Our 200 mm fab customers need to wet-etch the backs of finished wafers one at a time, then rinse them and spin them dry. The front carries live circuits: nothing solid may touch it more than 2 mm in from the edge, and acid has to stay off it. I want a single wafer spin processor plus the cabinet that feeds it acid. We'd sell 40 sets a year, with parts and labour under $200,000 a set. We're wet-bench builders: there's no budget for moulds, and only two of us can weld acid-tight seams.

Wafers are 0.725 mm thick and come in standard cassettes, 25 slots at 6.35 mm pitch, two cassettes at a time. Aim for 45 wafers an hour on a one-minute recipe. There are two acids, hydrofluoric and a nitric-phosphoric-acetic mix, at 20 to 50 °C, 50 litres of each. They get reused, so they must never mix, but some recipes send spent acid to drain. Etching runs at 500 to 1,000 rpm, drying at up to 2,500.

The machine loads through a cleanroom wall opening 1,120 mm wide (the builders close the wall down to its top) and stands in the service chase behind. Overall it gets 1.4 m width, 2.8 m depth and 2.8 m height, with 800 mm aisles on both sides. The cabinet gets 1.6 by 1.4 m of floor, about 2.5 m away across the aisle. The raised floor takes 1,400 kg for both, dry, and both must be bolted down. Exhaust arrives as a 260 mm and a 125 mm duct over the machine, and two 276 mm flanges over the cabinet (eight M8 on a 252 mm circle). Power is 208 V three-phase: 60 A to the machine, 20 A to the cabinet. Acid lines under the floor must be double-contained, a burst tank must stay inside the cabinet, and opening any door or cover must stop the acid.

---

**What the wafer allows**

The back is etched, but wafers arrive circuits up. So the machine must take each wafer by its back, turn it over and hold it circuits down without touching the circuits. A vacuum chuck is out. Bare edge pins would leave the front open to acid creeping round the rim.

I choose a nitrogen cushion with edge pins. The wafer floats 0.3 mm above a PVDF chuck, and 48 nozzles of 1 mm at radius 92 blow outward under it. An edge ring with a 201.4 mm pocket leaves 0.7 mm round the rim for the gas to leave by.

**Keeping two acids apart in one footprint**

Two chambers would be the simple answer. But one chamber with its arms needs a deck 840 mm across, and the machine is already 2,515 mm deep overall. A second deck makes 3,355 mm against 2,800. One bowl with a diverter valve fits, but both acids would wet the same walls.

So I stack four levels at 55 mm pitch in one chamber and move the chuck between them. Two levels return acid to its own tank, the third drains to waste for spent acid, and the top one is for rinsing and drying. Each ring has its own gutter and drain. A baffle hangs across the wafer's plane and turns the spray down. The chuck's radius is 125 mm and the ring's throat 135, so 10 mm is left all round.

The four rings are identical, turned from polypropylene. They locate on 4 mm spigots and need no welding, which spares our two welders. PVDF would resist more, but the cost aim keeps it for the tanks and smaller parts such as the chuck.

**Lifting a spinning chuck**

The three lower levels span 165 mm below the rinse level, and the loading height is 90 mm above it: 255 mm of travel. The whole spindle rises through a wiper in the chamber floor, so its housing is a long 90 mm cylinder. It is 316L, because the wiped surface enters the chamber and rinse water mustn't rust it. Hydrofluoric acid attacks bare 316L, so the upper 300 mm, of which 278 enter the chamber, are coated with ECTFE, a fluoropolymer, and ground to size.

A ball screw of 5 mm lead on a 1.27 N m braked servo gives 2π × 1.27 / 0.005 × 0.88 ≈ 1,400 N, and 250 mm/s at 3,000 rpm. The spindle stands in an aluminium saddle 75 mm deep, and two ribs brace the lift plate to the deck. I estimate the first rocking mode at about 70 Hz, against 50 Hz at 3,000 rpm.

The spin motor gives 2.4 N m. Even a solid PVDF disc of the chuck's outline (250 × 55.5 mm, 4.9 kg, 0.038 kg m²) would reach 3,000 rpm in about 5 s, before seal drag.

**Pins that need no actuator on the rotor**

Six eccentric PEEK pins mesh with one ring gear, 16 teeth to 192. Turning the gear 7.5° turns the pins 90° and moves them about 4 mm clear of the rim. Springs close them. To open them, an air plunger rises from the housing into a socket on the gear, and the spin motor turns the chuck against it. If air fails while the pins are shut, they stay shut. Their flared heads overhang the rim by 0.4 mm, so the wafer can't lift out.

The pins' shafts reach 1 mm in under the rim. If they ended below the chuck's face, a wafer that lost its nitrogen would settle on that face, up to 14 mm in from the edge. So their tops rest 0.15 mm above it. Warming by 30 K takes 0.05 mm of that, as PVDF grows more than PEEK, and skimming each shaft under its pinion holds its height within another 0.05. The last 0.05 mm is enough for 0.2 mm of sag and bow, as only a quarter of them falls between the shafts and the face's inner edge. Sag alone is about 0.02 mm.

Drilled straight from the face to the plenum, each slanted nozzle would be 19 diameters deep. A 4 mm well drilled from below cuts that to about 9.

**Getting acid down to the lowest level**

The chemical arm's boom must stay above the splash shield while its tip reaches 35 mm over a wafer at the lowest level. So it carries a PVDF lance whose tip hangs 469 mm below the boom, on a lift-and-turn drive with 330 mm of stroke. Each acid has its own PFA hose, unbroken from valve to tip. Parked, the lance drips into a tray that drains to waste. Rinse water and drying nitrogen are used at the top level only, so simple swinging tubes carry them.

**From cassette to chuck**

I buy the robot, since developing one for 40 machines a year would sink the cost aim. Its 200 mm stroke moves the blade's top from 1,045 to 1,245 mm, and the cassette slots lie between 1,060 and 1,213. It reaches 510 mm, but the chuck's axis is 672 mm away. A longer robot would also carry its blade from the wet zone back to the cassettes.

Instead, two grippers stand beside the chamber. Each takes the wafer by its rim with six PEEK fingers, flips it and swings 99° to the chuck. With two, the next wafer waits in one while the other clears the chuck. The front of the splash shield is a visor that rises 150 mm, which leaves 30 mm over the air actuator of the gripper's fingers.

The port shutters run on 10 mm air cylinders: 78.5 mm² × 0.6 MPa = 47 N. Closing, the shutter's own 1 kg adds 10 N, and 57 N stays under the 75 N that ISO 14120 allows.

**A frame for the wall and the aisles**

The 1,120 mm opening sets the frame at 1,080 mm, and stainless trims 1,250 mm apart over their outer edges cover the gaps. The frame is powder-coated mild steel box section. Stainless would cost more, and a PVC sump lies between the wet parts and the lower rails. The process deck is aluminium: 0.585 m² × 20 mm weighs 32 kg, against 92 kg in steel. The widest side door is 538 mm, so it swings within the aisle. A sealed partition keeps the electrical racks away from acid fumes.

**The acid cabinet**

Each acid has a welded PVC bay with a 64 l PVDF tank, a feed pump, heater, filter and return pump. Below its lowest opening a bay holds 440 × 1,055 × 174 mm = 81 l, or about 70 l once the shelf and the equipment standing on it are taken off. The levelling feet screw into blind holes, so they never pierce the basin.

Each heater is 1.8 kW and draws 8.7 A. The phase they share carries 15 A, which suits the 20 A feed. Supply lines share one 48 mm containment hose under the floor, and each return has its own.

**Making 40 a year without moulds**

Panels, doors and cabinet walls are routed from 10 mm PVC sheet. Chamber parts and chuck discs are turned, then milled or drilled; the chuck's gears are hobbed. Steel boxes are laser-cut and folded, and frame members are sawn box section. Motors, drives, pumps, valves, filters, hinges and locks are bought.

**Order of assembly**

Weld and coat the frame, then fit the sump and partition. Build the spindle, lift, chamber and chuck on the process deck as one module and lower it in. Add grippers, exhaust, racks and robot, then wire, pipe and close the panels. In the cabinet, each bay's last side goes on after its tank and pumps. Test with water first.

**Check against the brief**

- Front untouched beyond 2 mm: met at the fingers and pins, which reach in 1 mm at most. That the nitrogen floats the wafer clear of the chuck's face under the acid's jet isn't shown, and is to be tested. If the nitrogen fails, the pins' shafts catch a wafer whose sag and bow come to no more than 0.2 mm; one that bows further would still touch the chuck's face, up to 14 mm in from the edge. How far the customers' wafers bow is to be asked. Keeping acid off it: to be tested, first at the six shafts, whose tops lie close under the rim.
- Two cassettes, 25 slots each: met.
- 45 wafers an hour: to be tested. It leaves 20 s for each exchange.
- 500 to 1,000 rpm for etching and 2,500 for drying: the drive is rated for 3,000; the rocking mode is to be tested.
- Acids kept apart: the reused acids have separate lines, return gutters and tanks. Both share the waste level and its drain, so the buyer must be asked whether they may meet there, and carry-over on and past the chuck is to be tested.
- 50 l of each: met, as each tank holds 64 l up to its overflow. The first tank's top level sensor stands at 49.5 l, so the last half litre is filled by hand. 20 to 50 °C: to be tested.
- Machine space: met at 1,272 mm over the floor anchors, 2,515 mm deep, and 2,320 mm high with duct connections to about 2,490, against 1.4 × 2.8 × 2.8 m.
- Cabinet space: met, about 1.38 × 1.23 m of 1.6 × 1.4 m.
- 1,400 kg: to be weighed. I estimate 1,100 kg, and 15% more would still pass.
- Bolted down: both units have anchor forks; their earthquake load is to be tested.
- Wall opening: met, 1,080 mm in 1,120. Ducts: met, at 260 and 125 mm and with 276 mm flanges drilled on 252 mm. Power feeds: met, as the machine's wiring counts on 25 A of its 60, and the cabinet's on 16 A of its 20.
- Double containment: missed for the waste outlets to the building's drain, which have a single wall. Each must run down to that drain inside an outer pipe; how these pipes are fixed to the sump and the cabinet's back, and when they go on, has to be worked out. Supply and return lines leave both units inside 48 mm hoses, whose run under the floor is still to be laid.
- Burst tank: the basin holds about 70 l against 64 l in a tank filled to its overflow. The 6 l between them is an estimate, and must also take what the heater, filter and lines hold: this has to be summed, and the lowest openings raised if it doesn't fit. Splashes through the openings above the basin are to be tested.
- Doors and covers stop the acid: missed while the key switch bypasses the process doors, which lights an amber lamp. Otherwise the machine's side doors and the cabinet's panes and folding covers do. The key bypasses the exhaust meters too. So once turned, with the doors open or shut, it must leave acid and spindle off and let only robot and grippers move for setting up, slowly and while a button is held. The circuit for that has to be worked out, as one contactor feeds spindle, robot and grippers, and one supply feeds the air valves of both the acid and the grippers' fingers. The port shutters, the electrical and gas boxes and the guard over the hoses don't; none of them bares an acid line. May they stay so? That is for the buyer to say, as a port shutter that stopped the acid could break off an etch at a cassette change. The machine's end panel and roof have no switch either, though acid lines lie behind the one and under the other: each needs one.
- 40 sets a year with two welders: not shown. They would weld 80 tanks, 80 bays, 40 chambers and 40 sumps a year; one of each has to be timed.
- $200,000: not costed; parts and labour have to be priced before release. The polypropylene chamber, coated steel frame, bought robot and absence of moulds serve it.

Weak spots that stay open: the tanks are welded in, so they are flushed in place and can't be swapped. The spindle housing's coat rubs in the wiper, and hydrofluoric acid attacks the 316L wherever it wears through, so its wear has to be tested. The locking plunger and the shaft's flange stay bare stainless steel under the chuck, where only the nitrogen purge keeps acid off them; whether that is enough has to be tested too. Polypropylene and PEEK need a soak test in the warm nitric mix. Handbooks list PEEK as attacked by hydrofluoric acid too, so the pins need another material unless they prove to last in it. The level rings lift out only after their drain stubs are unscrewed.

The model that follows doesn't have the key's new circuit, the switches for end panel and roof or the waste outlets' outer pipes yet. It can't be released before all three are put right and the buyer has answered on the shutters, boxes, guard and shared drain.

design.py (build123d, millimetres) builds the pieces and their assembly, and ends with product, the parts list, where each made piece names the folder of its shop programs. Its other words: bodies: what moves as one, the first standing still; joins: how the copies of a body hold; joints: a tree, each at 0 in the pose drawn; stops: copies that meet at the end of a range; loops: pins that close a linkage; couples: gears, screws, belts and cables; springs: their two ends; order: each copy with the way it comes from, and how far; show: about six seconds of the product at work; stands: false if it is held, hung or bolted down; mounted: what a wall, door or bench holds; bends: pressed aside as the other moves; carries: the load of its use; yearly: how many are made in a year; spec: the ratings, loads, sizes and flows of such a product; drives: what moves each axis; tools: tool points with their payload; harnesses: wires and cables with their ends, holds and runs, cut to length; tolerances: datums, sizes and fits that matter, by piece. Part 1 of 11:

FILE: design.py
"""Single wafer spin processor for 200 mm wafers, with its chemical cabinet.

x runs across the process unit, y from its service end to its load end, z up from the floor.
Sizes come first, then one function a piece, then the build_ functions, which place, fasten and joint the copies in the order of assembly.
"""

import functools
import math
from contextlib import contextmanager, nullcontext
from itertools import zip_longest

from build123d import *


# ---- Frame
HALF, LENGTH = 540, 2230
BASE_Z, TOP_Z = 110, 2020
POST, RAIL, UPPER_POST, TUBE_WALL = 70, 40, 60, 3
INNER = HALF - POST
SILL_Z, LINTEL_Z = BASE_Z + RAIL, TOP_Z - POST
MULLION_Y, UPPER_POST_Y, FRONT_LEG_Y = 1078, 1655, LENGTH - RAIL
HOOD_Y = UPPER_POST_Y + UPPER_POST
WAIST_Z = 878
WAIST_TOP = WAIST_Z + RAIL
CAP = 3
STRIP_W, STRIP_T, KEEPER = 25, 4, 80
FOOT_X, FOOT_YS, FOOT_STEM = 435, (302, 1810), 20
PAD, PAD_T = 50, 12
ANCHOR_REACH, ANCHOR_W, ANCHOR_T, ANCHOR_Z = 188, 125, 6, 40
ANCHOR_BOLT_X, ANCHOR_BOLT_Y = 165, 39
ROOF_RAIL_YS = (POST / 2, 600, HOOD_Y - POST / 2)

# ---- Doors, panels and roof
PANEL, GAP, PANE, PANE_LAP = 10, 3, 5, 12
TALL_SPLIT_Y, LOW_SPLIT_Y = 580, 1660
TALL_Z = (SILL_Z + GAP, LINTEL_Z - GAP)
LOW_Z = (SILL_Z + GAP, WAIST_Z - GAP)
WINDOW_TOP, TALL_WINDOW_Z, SHORT_WINDOW_Z = 1731, 378, 1138
DOORS = {  # from and to in y, from and to in z
    "Valve door": ((POST + GAP, TALL_SPLIT_Y - GAP / 2), TALL_Z),
    "Chamber door": ((TALL_SPLIT_Y + GAP / 2, MULLION_Y - GAP), TALL_Z),
    "Gripper door": ((MULLION_Y + RAIL + GAP, UPPER_POST_Y - GAP), (WAIST_TOP + GAP, LINTEL_Z - GAP)),
    "Lift door": ((MULLION_Y + RAIL + GAP, LOW_SPLIT_Y - GAP / 2), LOW_Z),
    "Rack door": ((LOW_SPLIT_Y + GAP / 2, FRONT_LEG_Y - GAP), LOW_Z),
}
WINDOWS = {
    "Valve door": ((159, 495), (TALL_WINDOW_Z, WINDOW_TOP)),
    "Chamber door": ((666, 994), (TALL_WINDOW_Z, WINDOW_TOP)),
    "Gripper door": ((1265, 1511), (SHORT_WINDOW_Z, WINDOW_TOP)),
}
HINGE_ZS = (275, 752, 1033, 1834)
HINGE, HINGE_T = 40, 4.5
BOX_HINGE, BOX_HINGE_T = 50, 8
LOCK_DEPTH, LOCK_REACH = PANEL + STRIP_T, 48
INTERLOCK_DROP, INTERLOCK_PITCH = 12, 28
LIP_W, LIP_T, LIP_SETBACK = 30, 8, 28
HOOD_TUBE, HOOD_WALL = 30, 3
HOOD_X, HOOD_START = HALF - PANE - HOOD_TUBE / 2, HOOD_Y + 5
HANDLING_Y, HANDLING_T, TABLE_T = 1515, 15, 20
HANDLING_Z = WAIST_TOP + HANDLING_T
TABLE_Z = HANDLING_Z + TABLE_T
HANDLE_YS, HANDLE_PITCH = (1408, 1875, 2070), 100
ROOF_HALF, ROOF_Y, ROOF_Z = 500, 20, TOP_Z + PANEL
PROCESS_FILTER, PROCESS_FILTER_Y = (920, 1010, 285), 1135
LOAD_FILTER, LOAD_FILTER_Y = (956, 440, 290), 2005
FILTER_MARGIN = 50
IONISER_BAR_PITCH, FIXING_SLOT = 776, 4  # a screw's travel in the slot of a long bought unit
LUG = 22
TRIM_X, TRIM_Z, TRIM_T = (495, 625), (10, 2075), 2
DUCT_AT, DUCT_D, DUCT_Z = (-202, 200), 260, 2095
VENT_AT, VENT_D, VENT_WALL, VENT_Z = (210, 350), 125, 5, 2207
VENT_TAP_H, VENT_PROBE_Y = 70, 475  # the collar's pressure tap, and its hose's hole in the roof

# ---- Service end: centres are x and z; boxes are width, height and depth
END_HALF, END_Z = INNER - 2, (BASE_Z + 2, TOP_Z - RAIL - 4)
END_SCREW_X, END_SCREW_ZS = INNER - STRIP_W / 2, [233 + 397 * k for k in range(5)]
END_SCREW_TOP, END_SCREW_XS = 1966, (-230, 0, 230)
COVER_T, BOX_T, BOX_DOOR = 1.5, 2, 20
BOX_KEEPER_DROP, BOX_CAM_REACH, BOX_LOCK_INSET, BOX_WAY_D, STRAP_INSET, STRAP_SPAN = 12, 30, 36, 50, 60, 140
IONISER_AT, IONISER = (-10, 1850), (360, 184, 72)
IONISER_WINDOW_AT, IONISER_WINDOW = (19, 30), (290, 55)
TYPE_PLATE_AT, TYPE_PLATE = (377, 1840), (86, 68, 1)
LAMP_BOX_AT, LAMP_BOX = (396, 1737), (106, 79, 42)
METER_X, METER_ZS, METER_PITCH, METER_LEAD = -360, (1635, 1576), 74, -20
KEY_SWITCH_AT = (410, 1577)
STOP_BOX_AT, STOP_BOX = (406, 1494), (80, 74, 48)
DOOR_KEY_AT, KEY_OUT, KEY_CORD = (STOP_BOX_AT[0], 1349), 7, 2
POWER_BOX_AT, POWER_BOX, PADLOCK_X = (-281, 1297), (262, 298, 168), -85
CABLE_COVER_AT, CABLE_COVER = (-275, 1049), (250, 202, 170)
CONDUIT_X, CONDUIT_OUT, CONDUIT_Z, CONDUIT_DROP, CONDUIT_D = -531, 58, 1005, 200, 48
GAS_BOX_AT, GAS_BOX, GAS_DOOR = (-285, 517), (430, 632, 95), (356, 566)
GAS_DOOR_SHIFT, GAS_WALL, GAS_OUT = -10, 6, 38
REGULATORS = {"Air": (-240, 735, -145), "Chuck gas": (-345, 525, -234), "Dry gas": (-325, 390, -270)}  # x, z, x of its supply tube
GAS_VALVE_ZS, GAS_VALVE_HALF, GAS_VALVE_SEAT = {"Air": 409, "Chuck gas": 255, "Dry gas": 308}, 32, 10
REGULATOR_HALF, GAS_TUBE, GAS_TUBE_WALL, GAS_TUBE_BEND = 25, 9.5, 1, 19
TRUNKING_X, TRUNKING_Z, TRUNKING = (-150, 472), 903, (86, 35)
RACEWAY_X, RACEWAY_Z, RACEWAY, RACEWAY_BRANCH_Z = -465, (836, TOP_Z), (40, 22), 1956
BLANK_AT, BLANK = (92, 690), (174, 222, 4)
WATER_AT, WATER_OUT, WATER_STEM_OUT, WATER_BARREL = (205, 519), 147, 62, 30
SPARE_PORTS, SPARE_PORT_D = ((138, 323), (239, 323)), 32
HOSE_PLATE_AT, HOSE_PLATE = (378, 463), (100, 240, 10)
HOSE_ZS, HOSE_D, HOSE_BEND = (538, 461, 384), 48, 170
ELBOW_ANGLE, ELBOW_OUT, ELBOW_LEG, ELBOW_SOCKET = 45, 45, 50, 18
HOSES = {"Supply hose": (42, 190), "Upper return hose": (-50, 155), "Lower return hose": (-6, 125)}  # the elbow's turn; the run until the hose falls
GUARD_X, GUARD_OUT, GUARD_H, GUARD_T = (72, 538), (3, 230), 500, 6
GUARD_HOLES, GUARD_HOLE_D = ((232, 414), (377, 314)), 130
FIRE_D, FIRE_WALL, FIRE_FACE, FIRE_SEAT = 33.7, 3.2, 38, 21  # 1 inch pipe; fittings from centre to face and to the pipe's end
FIRE_AT, FIRE_RISER_X, FIRE_OUT, FIRE_NIPPLE, FIRE_BEND, FIRE_COUPLING_Z = (294, 1718), 18, 58, 58, 24, 165

# ---- Chamber: angles run about its axis from +x
AXIS_Y = 1070
DECK_FLATS, DECK_T, DECK_Z = 840, 20, 790
DECK_UNDER = DECK_Z - DECK_T
RIM_T, RIM_H = 8, 50
LEG, LEG_X, LEG_Y = 50, 200, 250
SUMP_HALF, SUMP_Y, SUMP_H, SUMP_WEIR, COLLAR_D, COLLAR_WALL = 440, 82, 70, 50, 90, 4.3
CHAMBER_R, CHAMBER_WALL, FLANGE_R, THROAT_R = 280, 15, 300, 135
FLOOR_T, LID_T, LID_NOTCH, LID_NOTCH_ANGLES = 35, 50, 20, (-16, 0, 16)
LEVELS, LEVEL_PITCH, LEVEL_R, LEVEL_WAFER = 4, 55, 225, 45
SPIGOT_R, SPIGOT_H, LID_SPIGOT, LID_CORD, WIPER_D, WIPER_H = 219, 4, 14, 3, 110, 6
LID_LEAD_IN, LID_LEAD_ANGLE = 3.5, 18
FUME_SLOT, FUME_SLOT_ANGLES = (70, 18), (30, 90, 150)
GUTTER_LIP, BAFFLE_R, BAFFLE_DROP = 30, (188, 198, 202), 25  # the baffle's root, edge and back
DISH_Z, DISH_R, DISH_COLLAR, PLENUM_CHANNEL = 8, (165, 205), 17, ((190, 258), 16)
DISH_DRAIN_R, DISH_DRAIN_ANGLE, DISH_DRAIN_THREAD = 182, 250, 16
LID_GUTTER_R, LID_GUTTER_Z, LID_DRAIN_D = (150, 182), 42, 8
DRIP_PIPE_ANGLE, TRAY_W, TRAY_Z = 192, 40, (1204, 1229)
DRIP_SEAT_Z, DRIP_WELL_Z, DRIP_CHANNEL_Z, DRIP_CHANNEL_D, DRIP_WAY_R = 33, 22, (27, 14), 9.5, 372  # over the lid's seat
SLING_R, SLING_ANGLES = 380, (70, 186, 320)  # M12 eye bolts
STACK_Z = DECK_Z + FLOOR_T
LID_Z = STACK_Z + LEVELS * LEVEL_PITCH
SHIELD_Z = LID_Z + LID_T
DRAIN_ANGLE, DRAIN_D, DRAIN_WALL, DRAIN_RISE, DRAIN_R, UNION = 250, 25, 3.5, 17, (214, 374), 60
DRAIN_PITCH, DRAIN_THREAD = 1.5, 13
SHIELD_R, SHIELD_H, SHIELD_T, SHIELD_SCREW_R = (220, 265), 220, 5, 206
SHIELD_ARC, VISOR_ARC, VISOR_STROKE, VISOR_POST_ANGLE = (190, 350), (-9, 189), 150, 202
SHIELD_SLOT = ((-120, -94), (80, 190), 12)  # y, z and corner radius
VISOR_SCREW_R, YOKE_T, YOKE_W, YOKE_ARC, YOKE_SOCKET = 272, 16, 38, (86, 178), 10
EXHAUST_D, EXHAUST_WALL, EXHAUST_BEND = 180, 4.4, 110
EXHAUST_ANGLE, EXHAUST_R, EXHAUST_START = 291, 480, 249
EXHAUST_Z, SLEEVE_Z, EXHAUST_RUN_Z, EXHAUST_TOP = 935, (1214, 1307), 1885, 2067
EXHAUST_CAPS = {"Exhaust probe port": (1480, 28), "Exhaust rinse port": (1595, 50)}  # height, diameter
EXHAUST_X = EXHAUST_R * math.cos(math.radians(EXHAUST_ANGLE))
EXHAUST_Y = AXIS_Y + EXHAUST_R * math.sin(math.radians(EXHAUST_ANGLE))
EXHAUST_RUN = math.dist((EXHAUST_X, EXHAUST_Y), DUCT_AT)
WASTE_HOSE_AT, WASTE_HOSE_D, WASTE_HOSE_H = (-45, 575), 110, 640
WASTE_BRANCH_Z, WASTE_BRANCH = 70, 85  # the inlets of the chamber's and the drip tray's drains
WASTE_GLANDS, WASTE_VENT_AT, WASTE_CAP_T, TRAP_SEAL = {"Third": (25, 22), "Rinse": (25, -22)}, (-25, 0), 6, 75
LIFT_GUARD_Z = (330, 755)

# ---- Chuck and spindle: heights from the wafer's underside
WAFER_D, WAFER_T, GAS_GAP = 200, 0.725, 0.3
WAFER_Z = STACK_Z + (LEVELS - 1) * LEVEL_PITCH + LEVEL_WAFER
LOAD_Z = 1125
LIFT_RANGE = (-(LEVELS - 1) * LEVEL_PITCH, LOAD_Z - WAFER_Z)
CHUCK_R, CHUCK_STEP, CHUCK_SPLIT, CHUCK_FLOOR, CHUCK_BOTTOM = 125, -4, -18, -25, -55
CHUCK_SCREW_R, HUB_SCREW_R, MIDDLE_R, MIDDLE_T = 119, 14, 94, 5
PINS, MODULE, RING_TEETH, PIN_TEETH = 6, 1, 192, 16
PIN_CIRCLE = MODULE * (RING_TEETH + PIN_TEETH) / 2
PIN_SHAFT, PIN_JOURNAL, PIN_D, PIN_THROW, PIN_TURN = 10, 5, 3, 3, 90
PIN_Z, PIN_FLARE, PIN_SEAL = (-0.05, 0.9, 2.5), 14, (14, 3)  # the pin's foot, neck and top; at its foot the shaft catches a wafer without gas
GEAR_BEARING, BACKLASH, PIN_PLAY, PINION_Z = (40, 52, 7), 0.12, 0.06, (CHUCK_FLOOR - 0.2, CHUCK_SPLIT - 0.1)
RING_TURN, BEARING_RELIEF = PIN_TURN * PIN_TEETH / RING_TEETH, (21.5, 30)
SPOKE, STOP_SPOKE, SPRING_R, SPRING_ANGLES, DOWEL = 10, 120, 70, (0, 60, 180, 240), 3
SPRING_D, SPRING_WIRE, SPRING_LENGTH, SPRING_SEAT, SPRING_GUIDE = 5, 0.6, 30, (7.4, 2.5), 16.5
CHUCK_CORD, PLENUM_Z, FACE_RECESS, PURGE_D, KEY_DOWEL = 1.5, -10, (86, -1), 1.5, (4, 24)
NOZZLES, NOZZLE_D, NOZZLE_R, NOZZLE_SLANT = 48, 1, 92, 30  # they blow outward, at this angle to the wafer
WELL_D, WELL_R, WELL_Z = 4, 82, -3.5  # a well in the plenum's ceiling feeds each nozzle, and keeps it under 10 diameters long
LOCK_R, LOCK_D, LOCK_STROKE, SOCKET_SHANK, SOCKET_D = 36, 6, 15, 10, 13
SPINDLE_D, SPINDLE_TOP, SPINDLE_BOTTOM = 90, -57, -425
SHAFT_D, SHAFT_TAIL, SHAFT_NOSE, SHAFT_BORE = 25, 20, 16, 8
UPPER_BEARING_Z, BEARING_W, WAVE_H = -83, 12, 2.5
SHAFT_SEAL, SHAFT_SEAL_Z, SHAFT_FLANGE_Z, SHAFT_SHOULDER = (35, 47, 7), -70, -60, 29
SPINDLE_PILOT, CAP_PILOT, PILOT_H, PILOT_PLAY = 56, 40, 2.5, 0.02
SHAFT_RELIEF = (SPINDLE_BOTTOM + BEARING_W + 2, UPPER_BEARING_Z - 2)
AIR_PORT_Z, GAS_PORT_DROP = SPINDLE_BOTTOM + 6, 22
SPIN_MOTOR, SPIN_MOTOR_LENGTH, SPIN_MOTOR_PITCH = 100, 125, 81

# ---- Lift: x and y from the chamber's axis
PLATE_T = 20
SHELF_Z = WAFER_Z + SPINDLE_BOTTOM - PLATE_T
SHELF_HALF, SHELF_H, NUT_ARM_T, NUT_BORE = 60, 75, 35, 28.1
SHELF_SCREW_X, SHELF_SCREW_ZS = 25, (11, 64)
CARRIAGE, CARRIAGE_Z = (170, 150), SHELF_Z + 5
GUIDE_X, GUIDE_H, GUIDE_LENGTH, BLOCK_PITCH = 60, 30, 420, 80
LIFT_PLATE_X, LIFT_PLATE_Y, LIFT_PLATE_Z = (-100, 160), SHELF_HALF + PLATE_T + GUIDE_H, 340
RIB_X, RIB, RIB_TOE, RIB_HOLE, RIB_HOLE_AT = 85, (200, 420), 30, 70, (75, -105)
SCREW_AT, SCREW_LEAD, SCREW_D, SCREW_JOURNAL = (125, 25), 5, 16, 12
BRACKET_Z, BRACKET_H, LIFT_MOTOR, LIFT_PILOT, SUPPORT_SEAT = 355, 65, 60, 50, 36
SCREW_BEARING_SEAT = (28, 9)  # bearing 6001
ANVIL_WAY = 20  # through the deck: a tube backs the bearing's inner ring while the screw is pressed in
BUFFER_D, BUFFER_H, BUFFER_AT = 25, 10, (SCREW_AT[0], 73)
SWITCH_OVERTRAVEL, STOP_OVERTRAVEL = 2, 4  # past the lowest level and the load height
LIFT_TRAVEL = (LIFT_RANGE[0] - STOP_OVERTRAVEL, LIFT_RANGE[1] + STOP_OVERTRAVEL)
NUT_Z = SHELF_Z + SHELF_H - NUT_ARM_T
FLAG_Z, FLAG, FLAG_GAP = CARRIAGE_Z - 20, (13, 5.3), 0.7  # the limit switches see the steel head of an M8 screw

# ---- Dispense arms
ARM_R, ARM_D, ARM_WALL, ARM_BEND, ARM_PARK, ARM_SWEEP = 365, 16, 2, 48, 28, 38
ARMS = {"Rinse arm": (222, 1335), "Dry arm": (266, 1362)}  # pivot's angle, height of the boom
ARM_MOTOR_LENGTH, NOZZLE_Z, NOZZLE_H, ARM_THREAD, ARM_PITCH = 85, 1105, 25, 10, 1
ARM_FOOT_Z = DECK_UNDER - ARM_MOTOR_LENGTH - 15
ARM_POST_H, ARM_POST_SCREW_R, BUSH_SEAT, BUSH_H, BUSH_PLAY = 490, 34, 26, 25, 0.25
CHEMICAL_STROKE, CHEMICAL_CASE, CHEMICAL_CASE_H, QUILL_TOP, CHEMICAL_BOOM_Z = 330, 76, 490, 1700, 1724
EAR_ANGLE, EAR_AT, EAR = 225, (473, 58), 90  # the deck's ear under the chemical drive: along and across that flat's normal
CHEMICAL_R, CHEMICAL_PARK, CHEMICAL_SWEEP = math.hypot(*EAR_AT), 20, 28
LANCE_D, LANCE_Z, LANCE_BORE, LANCE_PITCH, LANCE_HEAD, LANCE_TIP, LANCE_SOCKET = 32, (1235, 1784), 20, 10, 44, 35, 30
ARM_HEAD, BOOM, SHAFT_FLAT = 60, (24, 40), 1.5
SHEATH_D, SHEATH_OUT, SHEATH_Z = 28, 26, 1140

# ---- Grippers: the head's heights are from the flip axis
GRIPPER_X, GRIPPER_DY, GRIPPER_DROP = 385, 60, 45
GRIPPER_Z = LOAD_Z + GRIPPER_DROP
GRIPPER_REACH = math.hypot(GRIPPER_X, GRIPPER_DY)
GRIPPER_SWING = 90 + math.degrees(math.atan2(GRIPPER_DY, GRIPPER_X))
ACTUATOR_D, ACTUATOR_FLANGE, ACTUATOR_LENGTH, ACTUATOR_FACE = 50, 70, 110, 20
ACTUATOR_SCREW_R, OUTPUT_D, OUTPUT_SCREW_R = 30, 44, 16.5
STAND_H, STAND_BORE, FLIP_X, BRACKET_T = 310, 30, 80, 10
FLIP_RISE = GRIPPER_Z - DECK_Z - STAND_H - ACTUATOR_FACE
HEAD_D, HEAD_Z, HEAD_FLOOR, HEAD_LID, HEAD_SCREW_R = 110, (-25, 12), -8, 5, 47
FINGER_Z, FINGER_D, FINGER_TIP_R, FINGER_PIN_R, FINGER_STROKE = -13.5, 8, 103.3, 27, 4
FINGER_ANGLES, FINGER_ROOT, FINGER_PLAY, TIP_THREAD, TIP_SEAT = range(30, 360, 60), FINGER_PIN_R - 5, 0.1, 4, -3
TIP_GROOVE_Z, PIN_SLOT = -GRIPPER_DROP + WAFER_T / 2 - FINGER_Z - TIP_SEAT, (FINGER_PIN_R - 1.5, FINGER_PIN_R + FINGER_STROKE)
TIP_GROOVE_R, TIP_RELIEF = 1, 1.5
CAM_SLANT, CAM_TURN, CAM_T, ARM_SPIGOT = 10, 21, 5, (12, 15)

# ---- Robot and ports
ROBOT_Y = AXIS_Y + GRIPPER_DY + GRIPPER_REACH + GRIPPER_X * math.tan(math.radians(30))
ROBOT_D, ROBOT_STROKE, LINK, HAND, FOLD = 200, 200, 140, 230, 100
LINK_ZS = (26, 62, 93, 110)  # undersides of upper arm, forearm, wrist and blade over the deck
BLADE_W, BLADE_T, BLADE_PORT, FOIL_T = 60, 2, 60, 0.3
PORT_REACH, PORT_ANGLE, CASSETTE_Z = 390, 40, 1035
PORT_X = PORT_REACH * math.sin(math.radians(PORT_ANGLE))
PORT_OPENING, PORT_Z, SHUTTER_STROKE, SHUTTER_DRIVE_X, SHUTTER_BORE = (300, 260), 1155, 280, 450, 10
SLOTS, SLOT_PITCH, FIRST_SLOT, SLOT_W, CASSETTE_H = 25, 6.35, 25.4, 1.8, 203  # wafer slots 200
CASSETTE_X, CASSETTE_HALF = (-70, 95), 112
NEST_T, NEST_DEPTH = 25, 5
RISER_H = CASSETTE_Z - TABLE_Z - NEST_T + NEST_DEPTH

# ---- Electrics
RACK_X, RACK_Y, RACK_H, RACK_T = 150, (1600, 2150), 700, 3
CASES = {  # width, height and depth
    "Main breaker": (76, 130, 85), "Branch breaker": (54, 90, 76), "Terminal set": (70, 60, 56), "Contactor": (55, 125, 120),
    "Heater switch": (45, 100, 110),
    "Control supply": (85, 125, 130), "Drive supply": (85, 125, 130), "Safety relay": (45, 125, 115), "Machine controller": (300, 130, 120),
    "Servo drive": (60, 160, 170), "Axis drive": (150, 160, 110), "Robot controller": (320, 220, 200), "Leak amplifier": (95, 115, 60),
    "Vacuum valve": (40, 90, 60),
}
DIN_RAIL, DIN_RAIL_LENGTH = (35, 7.5), 330  # TS 35 x 7.5
BOARD, BOARD_CORNER, BOARD_AT, BOARD_FIXINGS, BOARD_SPACER = (160, 100, 1.6), 3, (2045, 300), (148, 88), 15
BOARD_PLUGS = {"J1": (-2, 38), "J2": (34, -38), "J3": (-34, -38), "J4": (44, 38), "J5": (-48, 38)}
CABLE_DUCT_Y, CABLE_DUCT_Z = (220, HANDLING_Y - PANEL), 263
LACING, LACING_Y, LACING_ZS, LACING_POST_Z = (20, 730, 3), 770, {1: 340, -1: 600}, 330
FEEDER_AT, EARTH_AT, MAINS_X, MAINS_OUT, TIE_HOLE = (-351, 1075), (-200, 1290), -270, 45, 5
FRAME_EARTH_AT, COVER_EARTH_AT = (-250, 1550), (80, 1020)  # x and y on the rack floor; distance from the end panel and z
LUGS, EARTH_BOSS, EARTH_BOSS_D = 3, 10, 16
SERVO_WAY, RACK_WAY, FRONT_WAY_Y, SHUTTER_WAY_X, SHUTTER_AIR_WAY = (260, 560), (1790, 410), 2135, 440, (380, 700)
LINK_WAY, CABINET_LINK_V, SUMP_SENSOR_WAY = (-305, 2135), 872, (-300, 240)
PARTITION_HALF, PARTITION_GAP, DUCT_X = INNER - 5, 4, SUMP_HALF - PANEL - TRUNKING[1] / 2 - 1

# ---- Chemical cabinet: u runs along its front, v from the front to the back
CABINET_AT = (-3290, 770)
BAY, BAYS_W, CABINET_W = 460, 920, 1088
BAY_IN, COLUMN_IN = BAY - 2 * PANEL, CABINET_W - BAYS_W - PANEL
CABINET_Z, CABINET_ROOF, CABINET_TOP = 75, 1602, 1808
APRON_V, HEAD_V, BACK_V = -180, 630, 895
APRON_Z, KNEE_Z, SLOPE = 394, 697, 35
BROW_Z = KNEE_Z - APRON_V / math.tan(math.radians(SLOPE))
PUMP_SHELF_Z, TANK_Z, TANK_SHELF_T = 210, 870, 20
BAY_FLOOR_Z, FOOT_SOCKET = (85, 125), 25  # the basin holds 70 l under its lowest opening
BAY_WINDOW, BAY_WINDOW_Z = 326, (930, 1530)
BAY_METER_US, BAY_METER_Z, PROBE_U, PROBE_Z = (152, 615), 1745, -177, 1680
BAY_PANE, BAY_PANE_Z = 356, (1039, 1548)
COVER_W, COVER_HINGE_T, COVER_HINGE_W, COVER_HINGE_U = 450, 10, 50, 133
COVER_HINGE_SCREWS = [(19, -15), (29, 0), (19, 15)]  # from the pin, and along it
FLAP_LENGTH, HINGE_RELIEF, COVER_SWITCH_U = 306, 4, -180
BACK_PANE, BACK_WINDOW, BACK_PANES = 392, 360, {"Tank pane": (1062, 1570), "Filter pane": (345, 903)}
COLUMN_Z, NICHE_Z, NICHE_V = 312, (1060, 1416), 55
STACK_V, STACK_D, STACK_WALL, STACK_H, STACK_FLANGE, STACK_FLANGE_T, STACK_BOLT_R = 770, 216, 8, 196, 276, 12, 126
DAMPER_Z, DAMPER_ANGLE, DAMPER_SHAFT, DAMPER_FLAT, DAMPER_END = 110, -15, 16, 4, 20
CABLE_SLOT_V, CABLE_SLOT_Z = (450, 595), (1665, 1742)
CABINET_PLATE_AT, CABINET_PLATE = (78, 1752), (125, 80, 1)  # u and z
HEAD_HOLES = ((570, 1785), (190, 1785))  # v and z
TANK, TANK_V, TANK_T = (400, 400, 488), 64, 8
TANK_TOP, TANK_MIDDLE = TANK_Z + TANK[2], TANK_V + TANK[1] / 2
GAUGE_U, GAUGE_OUT, GAUGE_Z, GAUGE_SETBACK = 134, 34, (892, 1412), 30
SENSOR_RAIL_U, SENSOR_RAIL_Z, SENSOR_RAIL_T, SCALE_OUT = 82, (851, 1349), 5, 51
SENSOR_LENGTH, SENSOR_GAP, GAUGE_ELBOW_H = 66, 0.5, 18
SENSOR_ZS = {(0, -1): (900, 1168, 1214), (1, -1): (900, 1141, 1294), (1, 1): (944, 1198)}  # by bay and side
LITRE = 1e6 / (TANK[0] - 2 * TANK_T) / (TANK[1] - 2 * TANK_T)  # its height in the tank
SCALE_TICKS = [(k * LITRE, 7 if k % 5 else 14) for k in range(-25, 26)]  # height and length
CONTROL_BOX_AT, CONTROL_BOX, CONTROL_SPACER = (331, 1303), (598, 624, 187), 28
BOX_FIXING_INSET, FILL_SWITCH_AT, CONTROL_LOCK_PITCH = (65, 35), (540, 1561), 430
BUTTON_D, BUTTON_LENGTH = 16, 28
HEATER_BOX_AT, HEATER_BOX = (315, 445), (715, 640, 250)
HEATER_FIXING_Z = APRON_Z + 16  # the box stands on its legs; its lowest screws lie over the rim of the spill basin
GLAND_H, GLAND_PITCH, GLAND_WAY = 24, 14, 8.5
AIR_BOX_AT, AIR_BOX, AIR_DOOR = (800, 1237), (330, 484, 115), (258, 420)
AIR_VALVES, AIR_REGULATORS = ((-80, 2), (-55, -140)), ((62, 88), (62, -72))
AIR_LUG_AT, AIR_LUG_W = (125, AIR_BOX[1] / 2 + 20), 40
FIRE_DROP_US, FIRE_DROP_V, FIRE_HEADER_Z, FIRE_RISER_U = (374, 834), 850, 1812, 1010
FIRE_HEADER_V = FIRE_DROP_V + FIRE_NIPPLE + 2 * FIRE_SEAT
FIRE_COUPLING_U, PIPE_GAP, PIPE_GROOVE, PIPE_GROOVE_D = 530, 2, (15.9, 23.9), 30.2  # cut groove for 1 inch pipe to AWWA C606, from the pipe's end
COUPLING_BOLT_X, COUPLING_EAR, COUPLING_SLIT = 40, 12, 1
CABINET_HOSE_V, CABINET_HOSE_ZS = 775, (477, 400, 323)
CABINET_HOSES = {"Cabinet supply hose": (-28, 190), "Cabinet upper return hose": (32, 190), "Cabinet lower return hose": (-5, 125)}
ROOF_VALVE_US, ROOF_VALVE_V = (535, 892), 855
PIPE_LENGTHS = {
    "Fire nipple": FIRE_NIPPLE,
    "Fire branch": FIRE_AT[0] - FIRE_RISER_X - 2 * FIRE_SEAT,
    "Fire riser": FIRE_AT[1] - FIRE_SEAT,
    "Fire drop": FIRE_HEADER_Z - FIRE_SEAT - CABINET_ROOF + 5,
    "Fire header": FIRE_DROP_US[1] - FIRE_SEAT - FIRE_COUPLING_U - PIPE_GAP / 2,
    "Fire header stub": FIRE_COUPLING_U - PIPE_GAP / 2 - FIRE_DROP_US[0] - FIRE_SEAT,
    "Fire header end": FIRE_RISER_U - FIRE_DROP_US[1] - 2 * FIRE_SEAT,
    "Cabinet fire riser": FIRE_HEADER_Z - FIRE_SEAT,
}

# ---- Plumbing: PFA tube of 1/2 and 3/4 inch in flare fittings; places in a bay are u from its middle, v and z
LINE_D, RETURN_D, LINE_WALL, FLARE, LINE_PITCH = 12.7, 19.05, 1.6, 16, 16
LINE_BENDS = {LINE_D: 38, RETURN_D: 48}
SENSOR_REACH = GAUGE_U - LINE_D / 2 - SENSOR_GAP - SENSOR_RAIL_U + SENSOR_RAIL_T / 2  # from a level sensor's lock nut to its tip
VALVE_PORT_H, VALVE_HALF, METER_HALF, VALVE_PANEL_T = 30, 60, 110, 15
VALVE_PANEL_X, VALVE_PANEL_Y, VALVE_PANEL_H = WATER_AT[0] + VALVE_PORT_H, (220, 640), 470
ACID_X, ACID_VALVE_Y, ACID_ZS = VALVE_PANEL_X + VALVE_PANEL_T + VALVE_PORT_H, 575, (530, 360)
NEEDLE_X, BYPASS_ROOT, BYPASS_ELBOW, BYPASS_MOUTH = 44, 28, (0, 28, 12), 40
RINSE_VALVE_Y, DRY_VALVE_Z, GAS_CONTROLLER_Z = 330, 400, 280
LEAK_SENSOR_H, SMALL_HOSE, FILL_SOLENOID_H = 22, 8, 85
SUMP_DRAIN_AT, SUMP_SENSOR_AT = (-300, 1420), (-300, 1455)
ISLAND, ISLAND_Z = (48, 200, 60), 625
PUMP_U, RETURN_PUMP_U, PUMP_V, PUMP_PORT_H, PUMP_INLET_V, PUMP_OUTLET_V = 142, -135, 350, 225, 75, 25
PUMP_AIR_PORTS = [(0, v, 178) for v in (-70, -40)]
TANK_OUTLET_AT, OUTLET_TEE_Z, FITTING = (74, 384), 725, 48
OUTLET_VALVE_H, OUTLET_VALVE_DROP, OUTLET_COIL, OUTLET_WAY = 110, 68, 105, 60
OVERFLOW_U, OVERFLOW_Z, OVERFLOW_D, OVERFLOW_PORT_H = 50, 1320, 16, 60  # in the tank's back, over the highest sensor
STOP_VALVE_AT, STOP_VALVE_H, STOP_VALVE_OUTLET_H, DRAIN_SOCKET_AT = (10, 140), 200, 112, (-10, 240)
HEATER_V, HEATER_H, HEATER_PITCH, HEATER_WATER_ZS = 590, 430, 60, (80, 330)
FILTER_V, FILTER_PORT_DROP, FILTER_PORT_R, BYPASS_ANGLE = CABINET_HOSE_V, 40, 85, 225
RELIEF_AT, RELIEF_PORT_H, TANK_RETURN_AT, TANK_FILL_AT, TANK_VENT_AT = (8, 380), 42, (-100, 400), (150, 396), (60, 250)
MANIFOLD_AT, MANIFOLD_PORTS, FILTER_VALVE_AT = (168, 136, 625), (8, 32, 54, 76), (86, 691)
LINE_SLOT_V, LINE_SLOT_Z = (750, 800), (300, 500)
SERVICE_HOLES, SERVICE_HOLE_D = {"water": (700, 420), "air": (600, 780), "fill": (800, 1500)}, 44  # v and z in the bays' sides
CABINET_INLET, HEATER_WAY = (-205, 205), (-70, 590)  # u and z of the conduit; u and v of the hole in the heater box's top
HEATER_CABLE_AT, HEATER_RAIL_AT, CONTROL_WAY_V, ROOF_WAY_V = (600, 700), (330, 480), 560, 560
CONTROL_RAILS = {(330, 1400): ["Machine controller"], (400, 1190): ["Control supply", "Safety relay"]}
LEAK_AT, LEAK_WAY, LEAK_OUTLET, LEAK_WAY_D = (-80, 800), (868, 312), (810, 700), 16  # u and v of a bay's sensor; v and z of its cable's holes
PANE_SWITCH_ZS = {"Filter pane": 800, "Tank pane": 1500, "Bay pane": 1490}
COOLING_U, COOLING_ZS, COOLING_VALVE_US, COOLING_VALVE_Z, COOLING_PORT = 955, (528, 415), (955, 1030), 1218, 35

# ---- Materials and finishes
STEEL, SHEET, STAINLESS, ACID_STEEL = "mild steel S235", "steel DC01", "stainless steel 304", "stainless steel 316L"
ALUMINIUM, ALUMINIUM_SHEET, CASE_PLASTIC = "aluminium 6061-T6", "aluminium 5052-H32", "PA6 V0"
WHITE_PAINT, WHITE = "#e9e7e0 paint", "#e9e7e0 plastic"
IVORY_PAINT, IVORY = "#e4dfca paint", "#e4dfca plastic"
BEIGE_PAINT, GREY_PAINT, DARK_PAINT, BLACK_PAINT = "#b0ad9a paint", "#8d9094 paint", "#3d4045 paint", "#18181a paint"
NATURAL, GREY, DARK, BLACK = "#ddd9c3 plastic", "#9a9ca0 plastic", "#45474f plastic", "black plastic"
RED, GREEN, YELLOW, AMBER = "#b0261c plastic", "#1d8a4c plastic", "#e0b92a plastic", "#ffa010 plastic"
MILKY, PIPE_WHITE, RESIN, METAL = "#c9ccd0 plastic", "#dedfd8 plastic", "#2c1613 plastic", "stainless steel"
PEEK = "#b8a88a plastic"

UP, DOWN = Vector(0, 0, 1), Vector(0, 0, -1)
RIGHT, LEFT = Vector(1, 0, 0), Vector(-1, 0, 0)
FAR, NEAR = Vector(0, 1, 0), Vector(0, -1, 0)
SIDES = {"right": 1, "left": -1}
CUT = Mode.SUBTRACT
TIGHT, PLASTIC_TIGHT = 0.02, 0.06  # interference of a seat in metal and in plastics
SHEET_BREAK = 0.25  # on the open cut edges of the larger sheet pieces, which are brushed

PITCH = {3: 0.5, 4: 0.7, 5: 0.8, 6: 1, 8: 1.25, 10: 1.5, 12: 1.75}
CLEARANCE = {3: 3.4, 4: 4.5, 5: 5.5, 6: 6.6, 8: 9, 10: 11}
SCREW_HEADS = {  # standard, then the head's width and height for each thread
    "Cap": ("ISO4762", {3: (5.5, 3), 4: (7, 4), 5: (8.5, 5), 6: (10, 6), 8: (13, 8), 10: (16, 10)}),
    "Button": ("ISO7380", {3: (5.7, 1.65), 4: (7.6, 2.2), 5: (9.5, 2.75), 6: (10.5, 3.3), 8: (14, 4.4)}),
    "Countersunk": ("ISO10642", {3: (6.72, 1.86), 4: (8.96, 2.48), 5: (11.2, 3.1), 6: (13.44, 3.72)}),
    "Hexagon": ("ISO4017", {8: (13, 5.3), 10: (16, 6.4)}),
    "Set": ("ISO4026", {3: (3, 0), 6: (6, 0)}),
}


# ======== Features

def span(size):
    """From and to; a single size is centred on the origin."""
    return (-size / 2, size / 2) if isinstance(size, (int, float)) else size


def extent(limits):
    return limits[1] - limits[0]


def middle(limits):
    return (limits[0] + limits[1]) / 2


def polar(radius, angle):
    return radius * math.cos(math.radians(angle)), radius * math.sin(math.radians(angle))


def around(radius, count, start=0):
    return [polar(radius, start + 360 * k / count) for k in range(count)]


def corners(width, height):
    return [(x, y) for x in span(width) for y in span(height)]


def outline(points):
    """A sketch through (x, y) corners; a third number rounds that corner."""
    with BuildSketch(mode=Mode.PRIVATE) as sketch:
        with BuildLine():
            Polyline([p[:2] for p in points], close=True)
        make_face()
        for x, y, radius in (p for p in points if len(p) == 3 and p[2]):
            fillet(sketch.vertices().sort_by_distance((x, y, 0))[0], radius)
    return sketch.sketch


def slab(points, z, plane=Plane.XY, mode=Mode.ADD):
    """An outline, extruded from and to along the plane's normal."""
    z = span(z)
    extrude(plane.offset(z[0]) * outline(points), extent(z), dir=plane.z_dir, mode=mode)


def block(x, y, z, radius=0, mode=Mode.ADD, turn=0):
    """A rectangle with rounded corners, turned about z and extruded along it."""
    (x0, x1), (y0, y1) = span(x), span(y)
    slab([(x0, y0, radius), (x1, y0, radius), (x1, y1, radius), (x0, y1, radius)], z, Plane.XY.rotated((0, 0, turn)), mode)


def rod(d, length, at=(0, 0, 0), along=UP, mode=Mode.ADD):
    """A circle at a point, extruded from and to along a direction."""
    length, along = span(length), Vector(along)
    add(Solid.make_cylinder(d / 2, extent(length), Plane(Vector(at) + along * length[0], z_dir=along)), mode=mode)


def bore(d, length, at=(0, 0, 0), along=UP):
    rod(d, length, at, along, CUT)


def bores(d, length, points):
    """A pattern of holes along z."""
    add([Solid.make_cylinder(d / 2, extent(length), Plane((x, y, length[0]))) for x, y in points], mode=CUT)


def slots(screw_d, thickness, points):
    """Slotted screw holes along x, through a flange that lies on z = 0."""
    with BuildSketch(mode=Mode.PRIVATE) as sketch:
        with Locations(*points):
            SlotCenterToCenter(FIXING_SLOT, CLEARANCE[screw_d])
    extrude(sketch.sketch, thickness, mode=CUT)


def hexagon(flats, z, mode=Mode.ADD):
    slab(around(flats / math.sqrt(3), 6), z, mode=mode)


def turned(profile, arc=(0, 360), mode=Mode.ADD):
    """A profile of (radius, z), revolved about z."""
    revolve(Rot(0, 0, arc[0]) * (Plane.XZ * outline(profile)), Axis.Z, extent(arc), mode=mode)


def swept(path, d, wall=0):
    """A round bar or tube along a path."""
    start = Plane(path @ 0, z_dir=path % 0)
    ring = Face(Wire.make_circle(d / 2, start), [Wire.make_circle(d / 2 - wall, start)] if wall else [])
    sweep(ring, path)


def bent(points, radius):
    """A path through corners that are rounded, all alike or each by its own radius."""
    points = [Vector(point) for point in points]
    radii, reached = radius if isinstance(radius, list) else [radius] * len(points), points[0]
    with BuildLine(mode=Mode.PRIVATE) as path:
        for before, corner, after, r in zip(points, points[1:], points[2:], radii):
            come, go = (corner - before).normalized(), (after - corner).normalized()
            lead = r * math.tan(math.radians(come.get_angle(go) / 2))
            Line(reached, corner - come * lead)
            TangentArc(corner - come * lead, reached := corner + go * lead, tangent=come)
        Line(reached, points[-1])
    return path.wire()


def flare_ports(*ports):
    """Fittings, each given by its root, its mouth and its tube: a neck, a nut, the passage and the tube's socket."""
    ports = [(Vector(root), Vector(mouth) - Vector(root), d) for root, mouth, d in ports]
    for root, run, d in ports:
        rod(d + 6, (0, run.length), root, run.normalized())
        rod(d + 14, (run.length - FLARE - 6, run.length), root, run.normalized())
    for root, run, d in ports:
        bore(d - 2 * LINE_WALL, (-2, run.length), root, run.normalized())
        bore(d, (run.length - FLARE, run.length), root, run.normalized())

def folded(points, thickness):
    """The outline of a strip whose middle runs through corners, bent at an inner radius of one thickness."""
    ways = [(Vector(b) - Vector(a)).normalized() for a, b in zip(points, points[1:])]
    edges = {1: [], -1: []}
    for point, before, after in zip(points, ways[:1] + ways, ways + ways[-1:]):
        turn = round(before.cross(after).Z)
        shift = UP.cross(before + after) * (thickness / 2 / (1 + before.dot(after)))
        for hand, line in edges.items():
            corner = Vector(point) + shift * hand
            line.append((corner.X, corner.Y, abs(turn) * thickness * (1 if turn == hand else 2)))
    return edges[1] + edges[-1][::-1]


def open_edges(sheet):
    """The long square edges that a hand meets on a plate or pan: those that lie level, and the corners of its end walls."""
    sides, end = {}, sheet.bounding_box().max.Y
    for face in sheet.faces():
        for edge in face.edges():
            sides.setdefault(edge, []).append(face.normal_at(edge @ 0.5))
    return [edge for edge, normals in sides.items() if edge.length > 25 and abs(normals[0].dot(normals[-1])) < 0.1
            and (edge.bounding_box().size.Z < 0.01 or abs(edge.center().Y) > end - 0.01)]


def gear_outline(teeth):
    """Involute teeth of 20 degrees, one of them on +x."""
    pitch, pressure = MODULE * teeth / 2, math.radians(20)
    base = pitch * math.cos(pressure)

    def half_angle(radius):
        roll = math.acos(min(base / radius, 1))
        return math.degrees((math.pi * MODULE / 2 - BACKLASH) / (2 * pitch) + math.tan(pressure) - pressure - math.tan(roll) + roll)

    steps = (-1.25, 1) if teeth > 100 else (-1.25, -0.5, 0, 0.5, 1)
    flank = [(pitch + MODULE * s, half_angle(pitch + MODULE * s)) for s in steps]
    tooth = [(r, -a) for r, a in flank] + flank[::-1]
    return [polar(r, a + 360 * k / teeth) for k in range(teeth) for r, a in tooth]


# ======== The list of pieces, and the holes that their fasteners ask for

PIECES = {}
BARRELS = {}  # piece: diameter, pitch and length of the thread by which it screws into a panel
EDGE_BREAKS = {}  # piece: how far the cut edges of its blank are broken
HOLES = {}  # piece: its clearance and tapped holes in its own coordinates, filled in where the screws are placed
UNDRILLED = {}  # piece: its shape before these holes, once it has been built


def hole_cutter(hole, lead=0.02):
    mouth = Plane(hole["at"], z_dir=hole["along"]).offset(-lead)
    cutter = Solid.make_cylinder(hole["d"] / 2, hole["depth"] + 2 * lead, mouth)
    if "countersink" in hole:
        rim = hole["countersink"] / 2 + lead
        cutter += Solid.make_cone(rim, hole["d"] / 2, rim - hole["d"] / 2, mouth)
    if "counterbore" in hole:
        cutter += Solid.make_cylinder(hole["counterbore"][0] / 2, hole["counterbore"][1] + lead, mouth)
    return cutter


def listed(entry, barrel=None, edge_break=0):
    """Lists the piece under its function's name, and ends its features with its edge breaks and screw holes."""
    def register(features):
        folder = features.__name__.removeprefix("make_")
        name = folder.replace("_", " ").capitalize()
        PIECES[name] = dict(entry) if "bought" in entry else {"folder": folder, **entry}
        if barrel:
            BARRELS[name] = barrel
        if edge_break:
            EDGE_BREAKS[name] = edge_break

        @functools.wraps(features)
        def drilled():
            blank = UNDRILLED[name] = features()
            cutters = [hole_cutter(hole) for hole in HOLES.get(name, [])]
            with BuildPart() as piece:
                add(blank)
                if edge_break:
                    chamfer(open_edges(piece.part), edge_break)
                if cutters:
                    add(cutters, mode=CUT)
            return piece.part
        return drilled
    return register


def made(material, finish, edge_break=0, **more):
    return listed({"material": material, "finish": finish, **more}, edge_break=edge_break)


def bought(article, finish, grams, barrel=None, **more):
    return listed({"bought": article, "finish": finish, "grams": grams, **more}, barrel)


def thread(d, pitch, start, end, male=False):
    return {"male": male, "d": d, "pitch": pitch, "from": list(start), "to": list(end)}


def barrel_of(name):
    d, _, length = BARRELS[name]
    rod(d, (-length, 0))


# ======== Families of shapes

def make_screw(kind, d, length):
    width, height = SCREW_HEADS[kind][1][d]
    tip = [(0, -length), (0.4 * d, -length), (d / 2, 0.1 * d - length)]
    heads = {
        "Cap": [(d / 2, 0), (width / 2, 0), (width / 2, 0.9 * height), (0.45 * width, height), (0, height)],
        "Button": [(d / 2, 0), (width / 2, 0), (width / 2, 0.15 * height), (0.38 * width, 0.7 * height), (0.2 * width, height), (0, height)],
        "Countersunk": [(d / 2, -height), (width / 2, 0), (0, 0)],
    }
    top = height if kind in ("Cap", "Button") else 0
    with BuildPart() as piece:
        turned(tip + heads.get(kind, [(d / 2, 0), (0, 0)]))
        if kind == "Hexagon":
            hexagon(width, (0, height))
        else:
            hexagon(d * (0.8 if kind == "Cap" else 0.6), (top - 0.4 * d, top), CUT)
    return piece.part


def plate(x, y, thickness, radius=0):
    with BuildPart() as piece:
        block(x, y, (0, thickness), radius)
    return piece.part


def tube(d, wall, length):
    with BuildPart() as piece:
        rod(d, (0, length))
        bore(d - 2 * wall, (0, length))
    return piece.part


def ring(inside, outside, width):
    return tube(outside, (outside - inside) / 2, width)


def revolved(profile, arc=(0, 360)):
    with BuildPart() as piece:
        turned(profile, arc)
    return piece.part


def box_section(width, height, length, wall=TUBE_WALL):
    with BuildPart() as piece:
        block(width, height, (0, length), 2 * wall)
        block(width - 2 * wall, height - 2 * wall, (0, length), wall, CUT)
    return piece.part


def bent_tube(points, d, wall, radius):
    with BuildPart() as piece:
        swept(bent(points, radius), d, wall)
    return piece.part


def pan(size, t, lug=0, closed_on_top=True):
    """Sheet with four folded walls between z = 0 and its depth; lugs fold out from the two side walls."""
    width, height, depth = size
    x, y, corner_gap = (width - t) / 2, (height - t) / 2, 0.2
    face, edge, straight = (depth - t / 2, 0, (0, depth - 3 * t)) if closed_on_top else (t / 2, depth, (3 * t, depth))
    across = [(-x, edge), (-x, face), (x, face), (x, edge)]
    if lug:
        across = [(-x - lug, t / 2), (-x, t / 2), *across[1:3], (x, t / 2), (x + lug, t / 2)]
    slab(folded(across, t), height - 4 * t, Plane.XZ)
    slab(folded([(-y, edge), (-y, face), (y, face), (y, edge)], t), width - 6 * t, Plane.YZ)
    for hand in (1, -1):
        block(width, sorted((hand * (y - t / 2), hand * (y + t / 2))), straight)
        if not lug:
            block(sorted((hand * (x - t / 2), hand * (x + t / 2))), height - 2 * (t + corner_gap), straight)


def sheet_pan(size, t, lug=0, closed_on_top=True):
    with BuildPart() as piece:
        pan(size, t, lug, closed_on_top)
    return piece.part


def hinge_leaf(size, t, moving):
    """Half a butt hinge: the pin runs along y, t over the seat; the moving leaf lies on +x."""
    knuckle, pin, axis = size / 2, t, (0, 0, t)
    with BuildPart() as piece:
        block((1, size / 2 - 0.5) if moving else (0.5 - size / 2, -1), size, (0, t), 2)
        bore(2 * t + 0.4, size, axis, FAR)
        for y in [span(knuckle - 0.2)] if moving else [(-size / 2, -knuckle / 2), (knuckle / 2, size / 2)]:
            rod(2 * t - 0.2, y, axis, FAR)
            block((0, t + 1) if moving else (-t - 1, 0), y, (0.5, t))
        if moving:
            bore(pin + 0.1, size, axis, FAR)
        else:
            rod(pin, size, axis, FAR)
    return piece.part


def motor_case(size, length, pilot, rotor):
    """A square motor whose face lies on z = 0, its body below."""
    with BuildPart() as piece:
        block(size, size, (-length, 0), size / 12)
        rod(pilot, (0, 2.5))
        bore(rotor + 0.1, (-length / 2, 3))
    return piece.part


def pin(d, length):
    with BuildPart() as piece:
        rod(d, length)
    return piece.part


def o_ring(bore_r, cord):
    """It lies in a shaft's groove, squeezed by a fifth against the bore."""
    with BuildPart() as piece:
        Torus(bore_r - 0.4 * cord, cord / 2)
    return piece.part


def seal_groove(r, bore_r, cord, z):
    """The corners of its groove in a shaft of radius r, from below."""
    low, high = (z + v for v in span(1.35 * cord))
    return [(r, low), (bore_r - 0.8 * cord, low), (bore_r - 0.8 * cord, high), (r, high)]


# ======== Frame

@made(STEEL, WHITE_PAINT)
def make_corner_post():
    return box_section(POST, POST, TOP_Z - BASE_Z - CAP)


@made(STEEL, WHITE_PAINT)
def make_post_cap():
    return plate(POST, POST, CAP, 2 * TUBE_WALL)


@made(STEEL, WHITE_PAINT)
def make_sill():
    return box_section(POST, RAIL, LENGTH - POST)


@made(STEEL, WHITE_PAINT)
def make_cross_rail():
    return box_section(POST, RAIL, 2 * INNER)


@made(STEEL, WHITE_PAINT)
def make_lintel():
    return box_section(POST, POST, HOOD_Y - POST)


@made(STEEL, WHITE_PAINT)
def make_mullion():
    return box_section(POST, RAIL, LINTEL_Z - SILL_Z)


@made(STEEL, WHITE_PAINT)
def make_waist_rail():
    return box_section(POST, RAIL, LENGTH - MULLION_Y - RAIL)


@made(STEEL, WHITE_PAINT)
def make_upper_post():
    return box_section(UPPER_POST, UPPER_POST, LINTEL_Z - WAIST_TOP)


@made(STEEL, WHITE_PAINT)
def make_front_leg():
    return box_section(POST, RAIL, WAIST_Z - SILL_Z)


@made(STEEL, WHITE_PAINT)
def make_deck_leg():
    return box_section(LEG, LEG, DECK_UNDER - PAD_T - SILL_Z)


@made(STEEL, WHITE_PAINT)
def make_deck_pad():
    return plate(PAD, PAD, PAD_T, 2 * TUBE_WALL)


@made(STEEL, WHITE_PAINT)
def make_foot_boss():
    return ring(FOOT_STEM, PAD, RAIL)


@made(STEEL, WHITE_PAINT)
def make_lock_keeper():
    return plate(KEEPER, STRIP_W, STRIP_T)


@made(STEEL, WHITE_PAINT)
def make_panel_upright():
    return plate(STRIP_W, (0, TOP_Z - RAIL - SILL_Z), STRIP_T)


@made(STEEL, WHITE_PAINT)
def make_panel_header():
    return plate(2 * (INNER - STRIP_W), (-STRIP_W, 0), STRIP_T)


@bought("levelling foot M20, base 70", "blackened steel", 420, material=STEEL, threads=[thread(FOOT_STEM, 2.5, (0, 0, 30), (0, 0, 105), True)])
def make_levelling_foot():
    base, stem = 70, 105
    with BuildPart() as piece:
        turned([(0, 0), (base / 2, 0), (base / 2, 8), (16, 18), (FOOT_STEM / 2, 18), (FOOT_STEM / 2, stem), (0, stem)])
        hexagon(24, (18, 30))
    return piece.part


@made(STEEL, "#a9a15c zinc steel")
def make_anchor_plate():
    tail, slot = 30, FOOT_STEM + 0.4
    with BuildPart() as piece:
        block((-tail, ANCHOR_REACH), ANCHOR_W, (0, ANCHOR_T), 3)
        block((-2 * tail, 0), slot, (0, ANCHOR_T), mode=CUT)
        bore(slot, (0, ANCHOR_T))
    return piece.part


@made(STEEL, "zinc steel")
def make_anchor_block():
    with BuildPart() as piece:
        block((-42, 36), ANCHOR_W + 14, (0, ANCHOR_Z))
        block((20, 50), 30, (0, ANCHOR_Z), 7, CUT)  # takes the floor bolt
    return piece.part


# ======== Doors

def door(name):
    """Its origin is its middle; it is cut right through, and serves on either side."""
    y, z = DOORS[name]
    with BuildPart() as piece:
        block(extent(y), extent(z), PANEL)
        if name in WINDOWS:
            across, upright = WINDOWS[name]
            block([v - middle(y) for v in across], [v - middle(z) for v in upright], PANEL, 3, CUT)
    return piece.part


def door_pane(name):
    """The raised field fills the window; the rim is bonded to the door's inner face."""
    width, height = map(extent, WINDOWS[name])
    with BuildPart() as piece:
        block(width + 2 * PANE_LAP, height + 2 * PANE_LAP, (-2, 0), 5)
        block(width - 0.6, height - 0.6, (0, PANEL - 2), 3)
    return piece.part


@made("PVC", WHITE)
def make_valve_door():
    return door("Valve door")


@made("PVC", WHITE)
def make_chamber_door():
    return door("Chamber door")


@made("PVC", WHITE)
def make_gripper_door():
    return door("Gripper door")


@made("PVC", WHITE)
def make_lift_door():
    return door("Lift door")


@made("PVC", WHITE)
def make_rack_door():
    return door("Rack door")


@made("PVC", "grey clear")
def make_valve_door_pane():
    return door_pane("Valve door")


@made("PVC", "grey clear")
def make_chamber_door_pane():
    return door_pane("Chamber door")


@made("PVC", "grey clear")
def make_gripper_door_pane():
    return door_pane("Gripper door")


@made("PVC", WHITE)
def make_valve_door_lip():  # the locked door shuts on it
    return plate(LIP_W, extent(TALL_Z) - 2 * LIP_SETBACK, LIP_T)


@made("PVC", WHITE)
def make_rack_door_lip():
    return plate(LIP_W, extent(LOW_Z) - 2 * LIP_SETBACK, LIP_T)


@made("PVC", WHITE)
def make_door_hatch():
    return plate(68, 80, 2, 4)
